# Cylindrical roller bearing for slow, heavily loaded shafts

## Who needs it and why
Builders of industrial gearboxes and winches need a cylindrical roller bearing that carries very high radial load in a standard space. Fitters must be able to draw the shaft for service without losing pieces.

## Fits into
- Solid steel shaft, 70 mm m6, with an 82 mm shoulder
- Housing bore, 150 mm H7, with a shoulder of 138 mm bore on the opposite side
- Width 51 mm; fillets on shaft and housing up to 2 mm
- ISO 15 boundary sizes, ISO 492 normal class, ISO 582 corners (2.1 mm least)

## Loads and duty
- Radial load at standstill: 340 kN
- Running: 60 kN radial at 150 rpm, for 25,000 hours at 90% reliability
- Steady thrust: 10 kN, one way only, from the shaft shoulder
- Shaft growth the other way: 3 mm, without hindrance
- Shaft tilt under load: up to 2 minutes of arc

## Environment
- −20 to 100 °C
- The housing supplies oil and seals

## Service
- Axis level, the shaft draws out endwise, together with whatever is fitted tightly to it.
- Everything left in the housing stays in place by itself.
- The shaft goes back without a tool to hold pieces up.

## Making
- 5,000 a year
- The maker is a bearing works that presses, turns, hardens and grinds.
- It cannot pierce or anneal forgings.
- It has no tool that cuts behind a face inside a bore.

The designer's answer:

## What the loads ask for

The space is fixed: 40 mm between shaft and housing, and 51 mm of width. The rollers have to use as much of it as the rings can spare.

- **Standstill.** With the usual factor of 5 for a bearing with clearance, the heaviest of 14 rollers carries 5 × 340 / 14 = 121 kN.
- **Running.** 25,000 h at 150 rpm is 225 million turns under 60 kN.
- **Thrust.** 10 kN needs a solid path from shaft shoulder to housing shoulder. I design for 11.5 kN.
- **Service.** Rollers must stay in the housing when the shaft leaves, and must not block its return.

The speed is low, so a bearing that gives up speed for load suits this shaft.

## Filling the circle

| Choice | Option | Result |
|---|---|---|
| Roller set | **14 rollers, 24 × 36, no cage** | 388 kN static, about 32,000 h |
| | 12 of the same rollers in a cage | gaps of 4 mm for the bars; 333 kN, about 22,000 h: both short |
| | Two rows, 17 long, with a 2 mm middle rib | about 340 kN, with nothing to spare, and 23,000 h: too short a life |
| | 13 rollers of 26 mm, no cage | 382 kN static and slightly more life, but 2 mm less wall for the rings |
| Ribs | **Two on the outer ring, one on the inner** | thrust one way, float the other, rollers stay in the housing |
| | Two on the inner ring, one on the outer | rollers leave with the shaft, with nothing to stop them falling outward |
| | Two on each ring | the shaft can neither float nor come out |
| Filling | **Outer ring warmed, last roller pushed in** | no extra piece |
| | Loose side ring in place of one outer rib | fills cold, but adds a ground ring and its fastening |

Longer rollers could win back what the cage loses, at the expense of the ribs. The cage's real merit is speed, which 150 rpm does not need. Without it, neighbouring rollers rub. Each turns 2.14 times per shaft turn within the set, so the surfaces pass at 2 × π × 0.024 × 2.14 × 2.5 = 0.8 m/s. That calls for a constant supply of oil.

The raceways are 84.08 and 132.14 mm across. They leave walls of 7.0 mm in the inner ring and 8.9 mm in the outer. The contact is 33.76 mm long between the outer ring's undercuts, so:

- Static rating (ISO 76): 44 × (1 − 24/108.14) × 14 × 33.76 × 24 = 388 kN. I declare 385 kN.
- Dynamic rating (ISO 281): 1.1 × 88 × 33.76^(7/9) × 14^(3/4) × 24^(29/27) ≈ 330 kN.
- Life: (330/60)^(10/3) ≈ 290 million turns, or about 32,000 h.

## An arch that holds itself

The rollers fill the outer raceway like stones in an arch. On their 108.14 mm pitch circle the centres are 24.06 mm apart, which leaves about 0.9 mm of slack in all. With the slack gathered at one place, the opening between two neighbours is 23.62 mm. That is 0.38 mm too narrow for a roller, so none falls inward.

If the last roller could be pushed in cold, it could also fall out cold. So the outer ring is kept at 120 °C and the rollers at 20 °C. The raceway's radius grows by 66 × 11.5e-6 × 100 = 0.076 mm, which widens the opening by about 0.44 mm. The last roller passes, and the cooling ring locks the set.

The lock depends on tight sizes. With the raceway held to 0/+0.01 mm and the rollers to 0/−0.002 mm, about 0.32 mm remains. Running clearance is therefore set on the inner raceway, where it does not weaken the lock.

## Getting the shaft back in

With the axis level and the shaft out, the top roller sinks about 2.5 mm before its neighbours hold it, or 2.8 mm at the tolerance limits. The inner ring's ribless end has a cone, 4.5 mm long at 25°. With its rounded edge and the roller's own corner, it catches a roller that has sunk less than 3.7 mm and lifts it. No holding tool is needed.

The cone uses up raceway. What remains lets the inner ring move 3.5 mm before the cone's blend reaches the roller's loaded length.

## The thrust path

The shaft shoulder pushes the ribbed face of the inner ring. That rib pushes the roller ends, and their far ends push the opposite outer rib, which rests on the housing shoulder. Both shoulders find a flat land 3 mm wide.

The inner rib has the smaller contact, about 27 mm² on each roller end. Even if five rollers took all 11.5 kN, the mean pressure would be 11,500 / (5 × 27) = 85 MPa. The ribs are 7.5 mm wide. The rollers have 0.06 mm of end play between the outer pair, which keeps them square to their path.

## Edges, corners and roots

Each roller is straight over its middle 16 mm and falls away on a logarithmic curve over 10 mm at each end. The drop is 0.06 mm where the R1 corner begins. A tilt of 2 minutes of arc moves that point only 17 × 0.00058 = 0.01 mm, a small part of the drop.

Undercuts 0.3 mm deep in the raceways, beside each rib, let the grinding wheel run out. The inner rib is also undercut behind its face, at 3°. Inside the outer ring no tool can do that. Its rib roots stay unground, 0.1 mm proud of the guide face, where the roller's rounded corner clears them.

The corners at the inner ring's bore and the outer ring's outside are R3. Grinding the faces beside them shortens them to an estimated 2.3 mm at worst, which still clears a 2 mm fillet.

## Pieces, materials and processes

| Piece | Count | Material | Process | What it asks of the shape |
|---|---|---|---|---|
| Outer ring | 1 | 100Cr6, 60 HRC | turned from tube, undercut soft, hardened, ground, honed, oiled | even walls, rounded inside corners, wheel run-out |
| Inner ring | 1 | 100Cr6, 60 HRC | turned from tube, hardened, ground, honed, oiled | undercut within reach of the turning tool |
| Roller | 14 | 100Cr6, 61 HRC | cold-pressed from wire, hardened, tumbled, ground, superfinished, oiled | plain ends, corners pressed to size, no undercut |

Annealed tube spares the rings the forging steps that the works lacks. The 70,000 rollers a year pay for heading dies. No finished parts are bought, only tube, wire and preserving oil.

## Order of assembly

1. Wash and gauge the pieces. Pair rings and a roller group for 0.040 to 0.075 mm of radial clearance, to be raised as the check below asks.
2. Lay the outer ring on a hot plate at 120 °C. Put a cool disc inside it, level with the lower rib, for the rollers to stand on.
3. Bring 13 cold rollers in through the bore and outward between the ribs, then push them together.
4. Push the last roller outward into the gap, and let the ring cool.
5. Oil the inner ring and slide it in, ribless end first, until its rib meets the rollers.
6. Check clearance, run-out and noise. Oil and wrap.

## Check against the brief

- **Boundary sizes:** met, 70 × 150 × 51 mm. The ISO 492 limits rest on the grinding.
- **Corners and fillets:** R3 drawn, against 2.1 mm at least. The 2.3 mm at worst is an estimate and too near that limit to count as met; the grinding allowances must be added up before release.
- **340 kN at standstill:** met for the contacts by ISO 76, at 388 kN; not shown for the inner ring. Bare, it is estimated to yield from about 350 kN, only 3% above the load, so it relies on the solid shaft behind it. Its stress on that shaft has to be worked out, then tested.
- **25,000 h at 60 kN and 150 rpm:** met as basic rating life (ISO 281), about 32,000 h. Tilt and a thin oil film at this low speed may take at most 1 − 25/32 = 22% of it. The life factor of ISO 281 is still to be worked out for the gearbox's oil, and the effect to be tested.
- **10 kN thrust:** met for strength. At 11.5 kN on five rollers the inner rib sees 85 MPa of pressure and 2,300 × 5 / (14 × 7.4² / 6) = 90 MPa of bending, where steel of 60 HRC bears well over 1,000 MPa. Heating at the ribs is to be worked out for the housing's oil flow and tested.
- **3 mm of growth:** met, 3.5 mm.
- **2 minutes of tilt:** to be tested.
- **Shaft m6, housing H7:** the tightest fit is 0.045 mm and swells the raceway by 0.045 × 70/84 = 0.037 mm. The least clearance of 0.040 mm stays just open when cold, but an inner ring 0.003 / (84 × 11.5e-6) = 3 °C warmer than the outer closes it. The inner raceway must therefore be ground smaller, for a least clearance above 0.040 mm; running warm is then to be tested. An n6 shaft, up to 0.054 mm tight, swells the raceway by 0.045 mm and needs more clearance still.
- **−20 to 100 °C:** to be tested. The temper for 60 HRC lies above this range.
- **Pieces stay in the housing:** met for the rollers, by 0.32 mm at the tolerance limits. The outer ring has a sliding fit in the H7 bore and a shoulder on one side only; whether the departing shaft drags it along is to be tested. If it does, the buyer must be asked for a stop on the housing's open side.
- **Shaft returns without a tool:** met by geometry, 3.7 mm of catch against 2.8 mm of sink, as long as the shaft enters less than 0.9 mm above centre. Friction on the lifted roller narrows that margin and is to be tested.
- **5,000 a year, within the works' limits:** met by the processes chosen; not costed.

Trade-offs I accept:

- The dynamic rating is well below the static one. Rollers about 43 mm long would bring it near 385 kN, but would leave ribs only 4 mm wide.
- The ribless end of the inner ring keeps a face only 1.4 mm wide. A spacer there must be about 79 mm across, as a much larger one would catch on a sunken roller.
- The last roller needs a temperature difference of nearly 90 °C, so loading must be quick.
- The wheel that grinds the outer ribs must be kept dressed at its corner, because of the 0.1 mm step.

design.py (build123d, millimetres) builds the pieces and their assembly, and ends with product, the parts list, where each made piece names the folder of its shop programs. Its other words: bodies: what moves as one, the first standing still; joints: a tree, each at 0 in the pose drawn; stops: copies that meet at the end of a range; couples: gears, screws, belts and cables; order: each copy with the way it comes from, and how far; show: about six seconds of the product at work; stands: false if it is held, hung or bolted down; mounted: what a wall, door or bench holds; comes_out: pulls right out; part_of: the larger machine; carries: the load of its use; yearly: how many are made in a year; spec: the ratings, loads, sizes and flows of such a product.

FILE: design.py
"""Full-complement cylindrical roller bearing: two ribs on the outer ring, one on the inner ring, no cage."""
from math import asin, cos, degrees, log10, radians, sin, tan

from build123d import *


BORE = 70  # ISO 15 and ISO 492 normal class, for a shaft of 70 m6
OUTSIDE = 150  # ISO 15 and ISO 492 normal class, for a housing of 150 H7
WIDTH = 51
CORNER = 3  # ISO 582, 2.1 at least: clears a fillet of 2 on shaft and housing

ROLLERS = 14
ROLLER_D, ROLLER_L = 24, 36  # DIN 5402-1
ROLLER_CORNER = 1
CROWN, CROWN_L = 0.11, 10  # logarithmic end zones against edge stress, 0.06 deep where the corner begins

SET_BORE = 84.14  # under the rollers when they lie on the outer raceway
RADIAL_PLAY = 0.06  # ISO 5753 normal group, off the inner raceway
END_PLAY = 0.06  # of the rollers between the outer ribs
INNER_RIB = 93.5
OUTER_RIB = 121.6
RIB_EDGE = 0.8  # at the ring's face
RIB_TIP = 0.6  # chamfer toward the rollers
LEAD_IN, LEAD_IN_ANGLE = 4.5, 25  # cone on the ribless end: it lifts a roller that has sunk between its neighbours, and leaves 3.5 of float
LEAD_IN_EDGE, LEAD_IN_BLEND = 0.8, 2  # at the face and at the raceway
RELIEF, RELIEF_W, RELIEF_R = 0.3, 1.15, 0.5  # grinding undercut in the raceway at each rib; it ends at the roller's corner
BACK_H, BACK_ANGLE = 1.5, 3  # the inner rib is undercut too, from so high above the raceway
ROOT_H, ROOT_STEP = 0.5, 0.1  # the outer ribs' hidden roots stay unground under the roller's corner, as no tool reaches behind their faces

INNER_RACE = SET_BORE - RADIAL_PLAY
OUTER_RACE = SET_BORE + 2 * ROLLER_D
PITCH_R = (INNER_RACE + OUTER_RACE) / 4
STEP = 360 / ROLLERS
FACE = WIDTH / 2
RIB_FACE = (ROLLER_L + END_PLAY) / 2
RELIEF_FOOT = RIB_FACE - RELIEF_W + RELIEF  # of the undercut's 45 degree ramp
INNER_ROOT = RIB_FACE + (BACK_H + RELIEF) * tan(radians(BACK_ANGLE))
OUTER_ROOT = RIB_FACE - ROOT_STEP
LEAD_IN_DROP = LEAD_IN * tan(radians(LEAD_IN_ANGLE))


def corners(sketch, *points):
    """The corners of a section that lie at the given (radius, height) points."""
    return [sketch.vertices().sort_by_distance((*point, 0))[0] for point in points]


def make_outer_ring():
    outside, race, rib = OUTSIDE / 2, OUTER_RACE / 2, OUTER_RIB / 2
    with BuildPart() as ring:
        with BuildSketch(Plane.XZ) as section:
            Polygon((race, 0), (outside, 0), (outside, FACE), (rib, FACE), (rib, RIB_FACE), (race - ROOT_H, RIB_FACE),
                    (race - ROOT_H + 2 * ROOT_STEP, OUTER_ROOT), (race + RELIEF, OUTER_ROOT), (race + RELIEF, RELIEF_FOOT),
                    (race, RIB_FACE - RELIEF_W), align=None)
            fillet(corners(section, (outside, FACE)), CORNER)
            fillet(corners(section, (race + RELIEF, OUTER_ROOT), (race + RELIEF, RELIEF_FOOT)), RELIEF_R)
            chamfer(corners(section, (rib, FACE)), RIB_EDGE)
            chamfer(corners(section, (rib, RIB_FACE)), RIB_TIP)
            mirror(about=Plane.XZ)
        revolve(axis=Axis.Z)
    return ring.part


def make_inner_ring():
    bore, race, rib = BORE / 2, INNER_RACE / 2, INNER_RIB / 2
    with BuildPart() as ring:
        with BuildSketch(Plane.XZ) as section:
            Polygon((bore, -FACE), (race - LEAD_IN_DROP, -FACE), (race, LEAD_IN - FACE), (race, RIB_FACE - RELIEF_W),
                    (race - RELIEF, RELIEF_FOOT), (race - RELIEF, INNER_ROOT), (race + BACK_H, RIB_FACE), (rib, RIB_FACE),
                    (rib, FACE), (bore, FACE), align=None)
            fillet(corners(section, (bore, FACE), (bore, -FACE)), CORNER)
            fillet(corners(section, (race - RELIEF, INNER_ROOT), (race - RELIEF, RELIEF_FOOT)), RELIEF_R)
            fillet(corners(section, (rib, FACE)), RIB_EDGE)
            fillet(corners(section, (race - LEAD_IN_DROP, -FACE)), LEAD_IN_EDGE)
            fillet(corners(section, (race, LEAD_IN - FACE)), LEAD_IN_BLEND)
            chamfer(corners(section, (rib, RIB_FACE)), RIB_TIP)
        revolve(axis=Axis.Z)
    return ring.part


def crown(steps=20):
    """(radius, height) points of a roller's end zone, from the straight middle to the end."""
    shares = [k / steps for k in range(steps + 1)]
    return [(ROLLER_D / 2 + CROWN * log10(1 - 0.9 * u**2), ROLLER_L / 2 - CROWN_L * (1 - u)) for u in shares]


def make_roller():
    flank = crown()
    with BuildPart() as roller:
        with BuildSketch(Plane.XZ) as section:
            with BuildLine():
                Polyline(flank[-1], (0, ROLLER_L / 2), (0, 0), (ROLLER_D / 2, 0), flank[0])
                Spline(flank)
            make_face()
            fillet(corners(section, flank[-1]), ROLLER_CORNER)
            mirror(about=Plane.XZ)
        revolve(axis=Axis.Z)
    return roller.part


CENTRE, AXIS = Vector(0, 0, OUTSIDE / 2), Vector(1, 0, 0)


def outward(angle):
    """The way from the axis to a place so many degrees round from the bottom."""
    return Vector(0, sin(radians(angle)), -cos(radians(angle)))


SEATS = {n: CENTRE + outward((n - 1) * STEP) * PITCH_R for n in range(1, ROLLERS + 1)}

if __name__ == "__main__":
    level = Rot(0, 90, 0)
    outer_ring, inner_ring, roller = make_outer_ring(), make_inner_ring(), make_roller()
    assembly = Compound(children=[
        Location(CENTRE) * level * outer_ring,  # Outer ring-1
        Location(CENTRE) * level * inner_ring,  # Inner ring-1
        *[Location(seat) * level * roller for seat in SEATS.values()],  # Roller
    ])

ORBIT = INNER_RACE / (INNER_RACE + OUTER_RACE)  # turns of the roller set to one of the shaft
SPIN = -ORBIT * OUTER_RACE / ROLLER_D  # turns of a roller within the set
TOUCHING = 2 * degrees(asin(ROLLER_D / 2 / PITCH_R))  # between rollers that are pushed together
RATING = 385000  # newtons, static and radial (ISO 76)
THRUST = 11500  # newtons, steady, one way against the ribs
LEADER, *OTHERS = SEATS

# Each roller comes in through the bore and goes outward between the ribs, from the side that is still free.
loading = [{"put": [f"Roller-{n}"], "path": [outward((n - 1.75) * STEP) * -ROLLER_D, AXIS * WIDTH]} for n in range(1, ROLLERS)]
# For the last, the others are pushed together toward the one opposite. Cold, the opening is 0.38 narrower than a roller, which locks the set;
# the cold rollers are loaded into an outer ring that is kept at 120 C, which lets it pass; only the push is listed
opposite = ROLLERS // 2
gathered = {f"Roller-{n}": CENTRE + outward((opposite - 1) * STEP + (n - opposite) * TOUCHING) * PITCH_R - SEATS[n] for n in range(1, ROLLERS) if n != opposite}
keystone = {"put": [f"Roller-{ROLLERS}"], "path": [CENTRE - SEATS[ROLLERS], AXIS * WIDTH], "aside": gathered}
# The inner ring goes in oiled, ribless end first; its lead-in pushes the rollers out to their raceway
closing = {"put": ["Inner ring-1"], "from": AXIS, "travel": WIDTH}

STEEL = {"material": "bearing steel 100Cr6", "finish": "ground steel"}
ROLLING = {"drive": "shaft.turn", "friction": True, "planet": True}  # the radial load presses the rollers, and only the loaded ones are driven
product = {
    "name": "Full-complement cylindrical roller bearing 70 x 150 x 51",
    "yearly": 5000,
    "part_of": "gearbox",
    "stands": False,  # loose, it rests on its outside and can roll away
    "mounted": ["Outer ring-1"],  # in the bore of the housing
    "pieces": {
        "Outer ring": {"folder": "outer_ring", **STEEL},
        "Inner ring": {"folder": "inner_ring", **STEEL},
        "Roller": {"folder": "roller", **STEEL},
    },
    "bodies": {"outer ring": ["Outer ring-1"], "inner ring": ["Inner ring-1"], "roller set": [f"Roller-{LEADER}"],
               **{f"roller {n}": [f"Roller-{n}"] for n in OTHERS}},
    "joints": [
        # It turns all round. In service the shaft keeps the float within 3.5; the rest of the slide takes the inner ring out.
        {"name": "shaft", "type": "turn-slide", "on": "outer ring", "moves": "inner ring", "at": CENTRE, "axis": AXIS, "range": [0, WIDTH], "comes_out": True},
        {"name": "orbit", "type": "hinge", "on": "outer ring", "moves": "roller set", "at": CENTRE, "axis": AXIS},
        *[{"name": f"spin {n}", "type": "hinge", "on": "roller set", "moves": f"roller {n}", "at": SEATS[n], "axis": AXIS} for n in OTHERS],
    ],
    "stops": [{"joint": "shaft.slide", "at": 0, "between": ["Inner ring-1", "Roller-1"]}],  # the rib meets the ends of all the rollers
    "couples": [
        {"follows": "orbit", "ratio": ORBIT, "between": ["Roller-2", "Outer ring-1"], **ROLLING},
        *[{"follows": f"spin {n}", "ratio": SPIN, "between": [f"Roller-{n}", "Inner ring-1"], **ROLLING} for n in OTHERS],
    ],
    "order": [{"put": ["Outer ring-1"]}, *loading, keystone, closing],
    "show": [{"move": {"shaft.turn": 360}, "seconds": 4, "steady": True},
             {"move": {"shaft.slide": 30}, "seconds": 1}, {"move": {"shaft.slide": 0}, "seconds": 1}],
    "carries": [{"on": ["Inner ring-1"], "newtons": RATING, "at": CENTRE}],
    "spec": {"size": [WIDTH, OUTSIDE, OUTSIDE], "grams": 4330,
             "loads": [{"on": "Inner ring-1", "newtons": RATING, "way": [0, 0, -1], "at": CENTRE},
                       {"on": "Inner ring-1", "newtons": THRUST, "way": -AXIS, "at": CENTRE + AXIS * FACE}]},
}
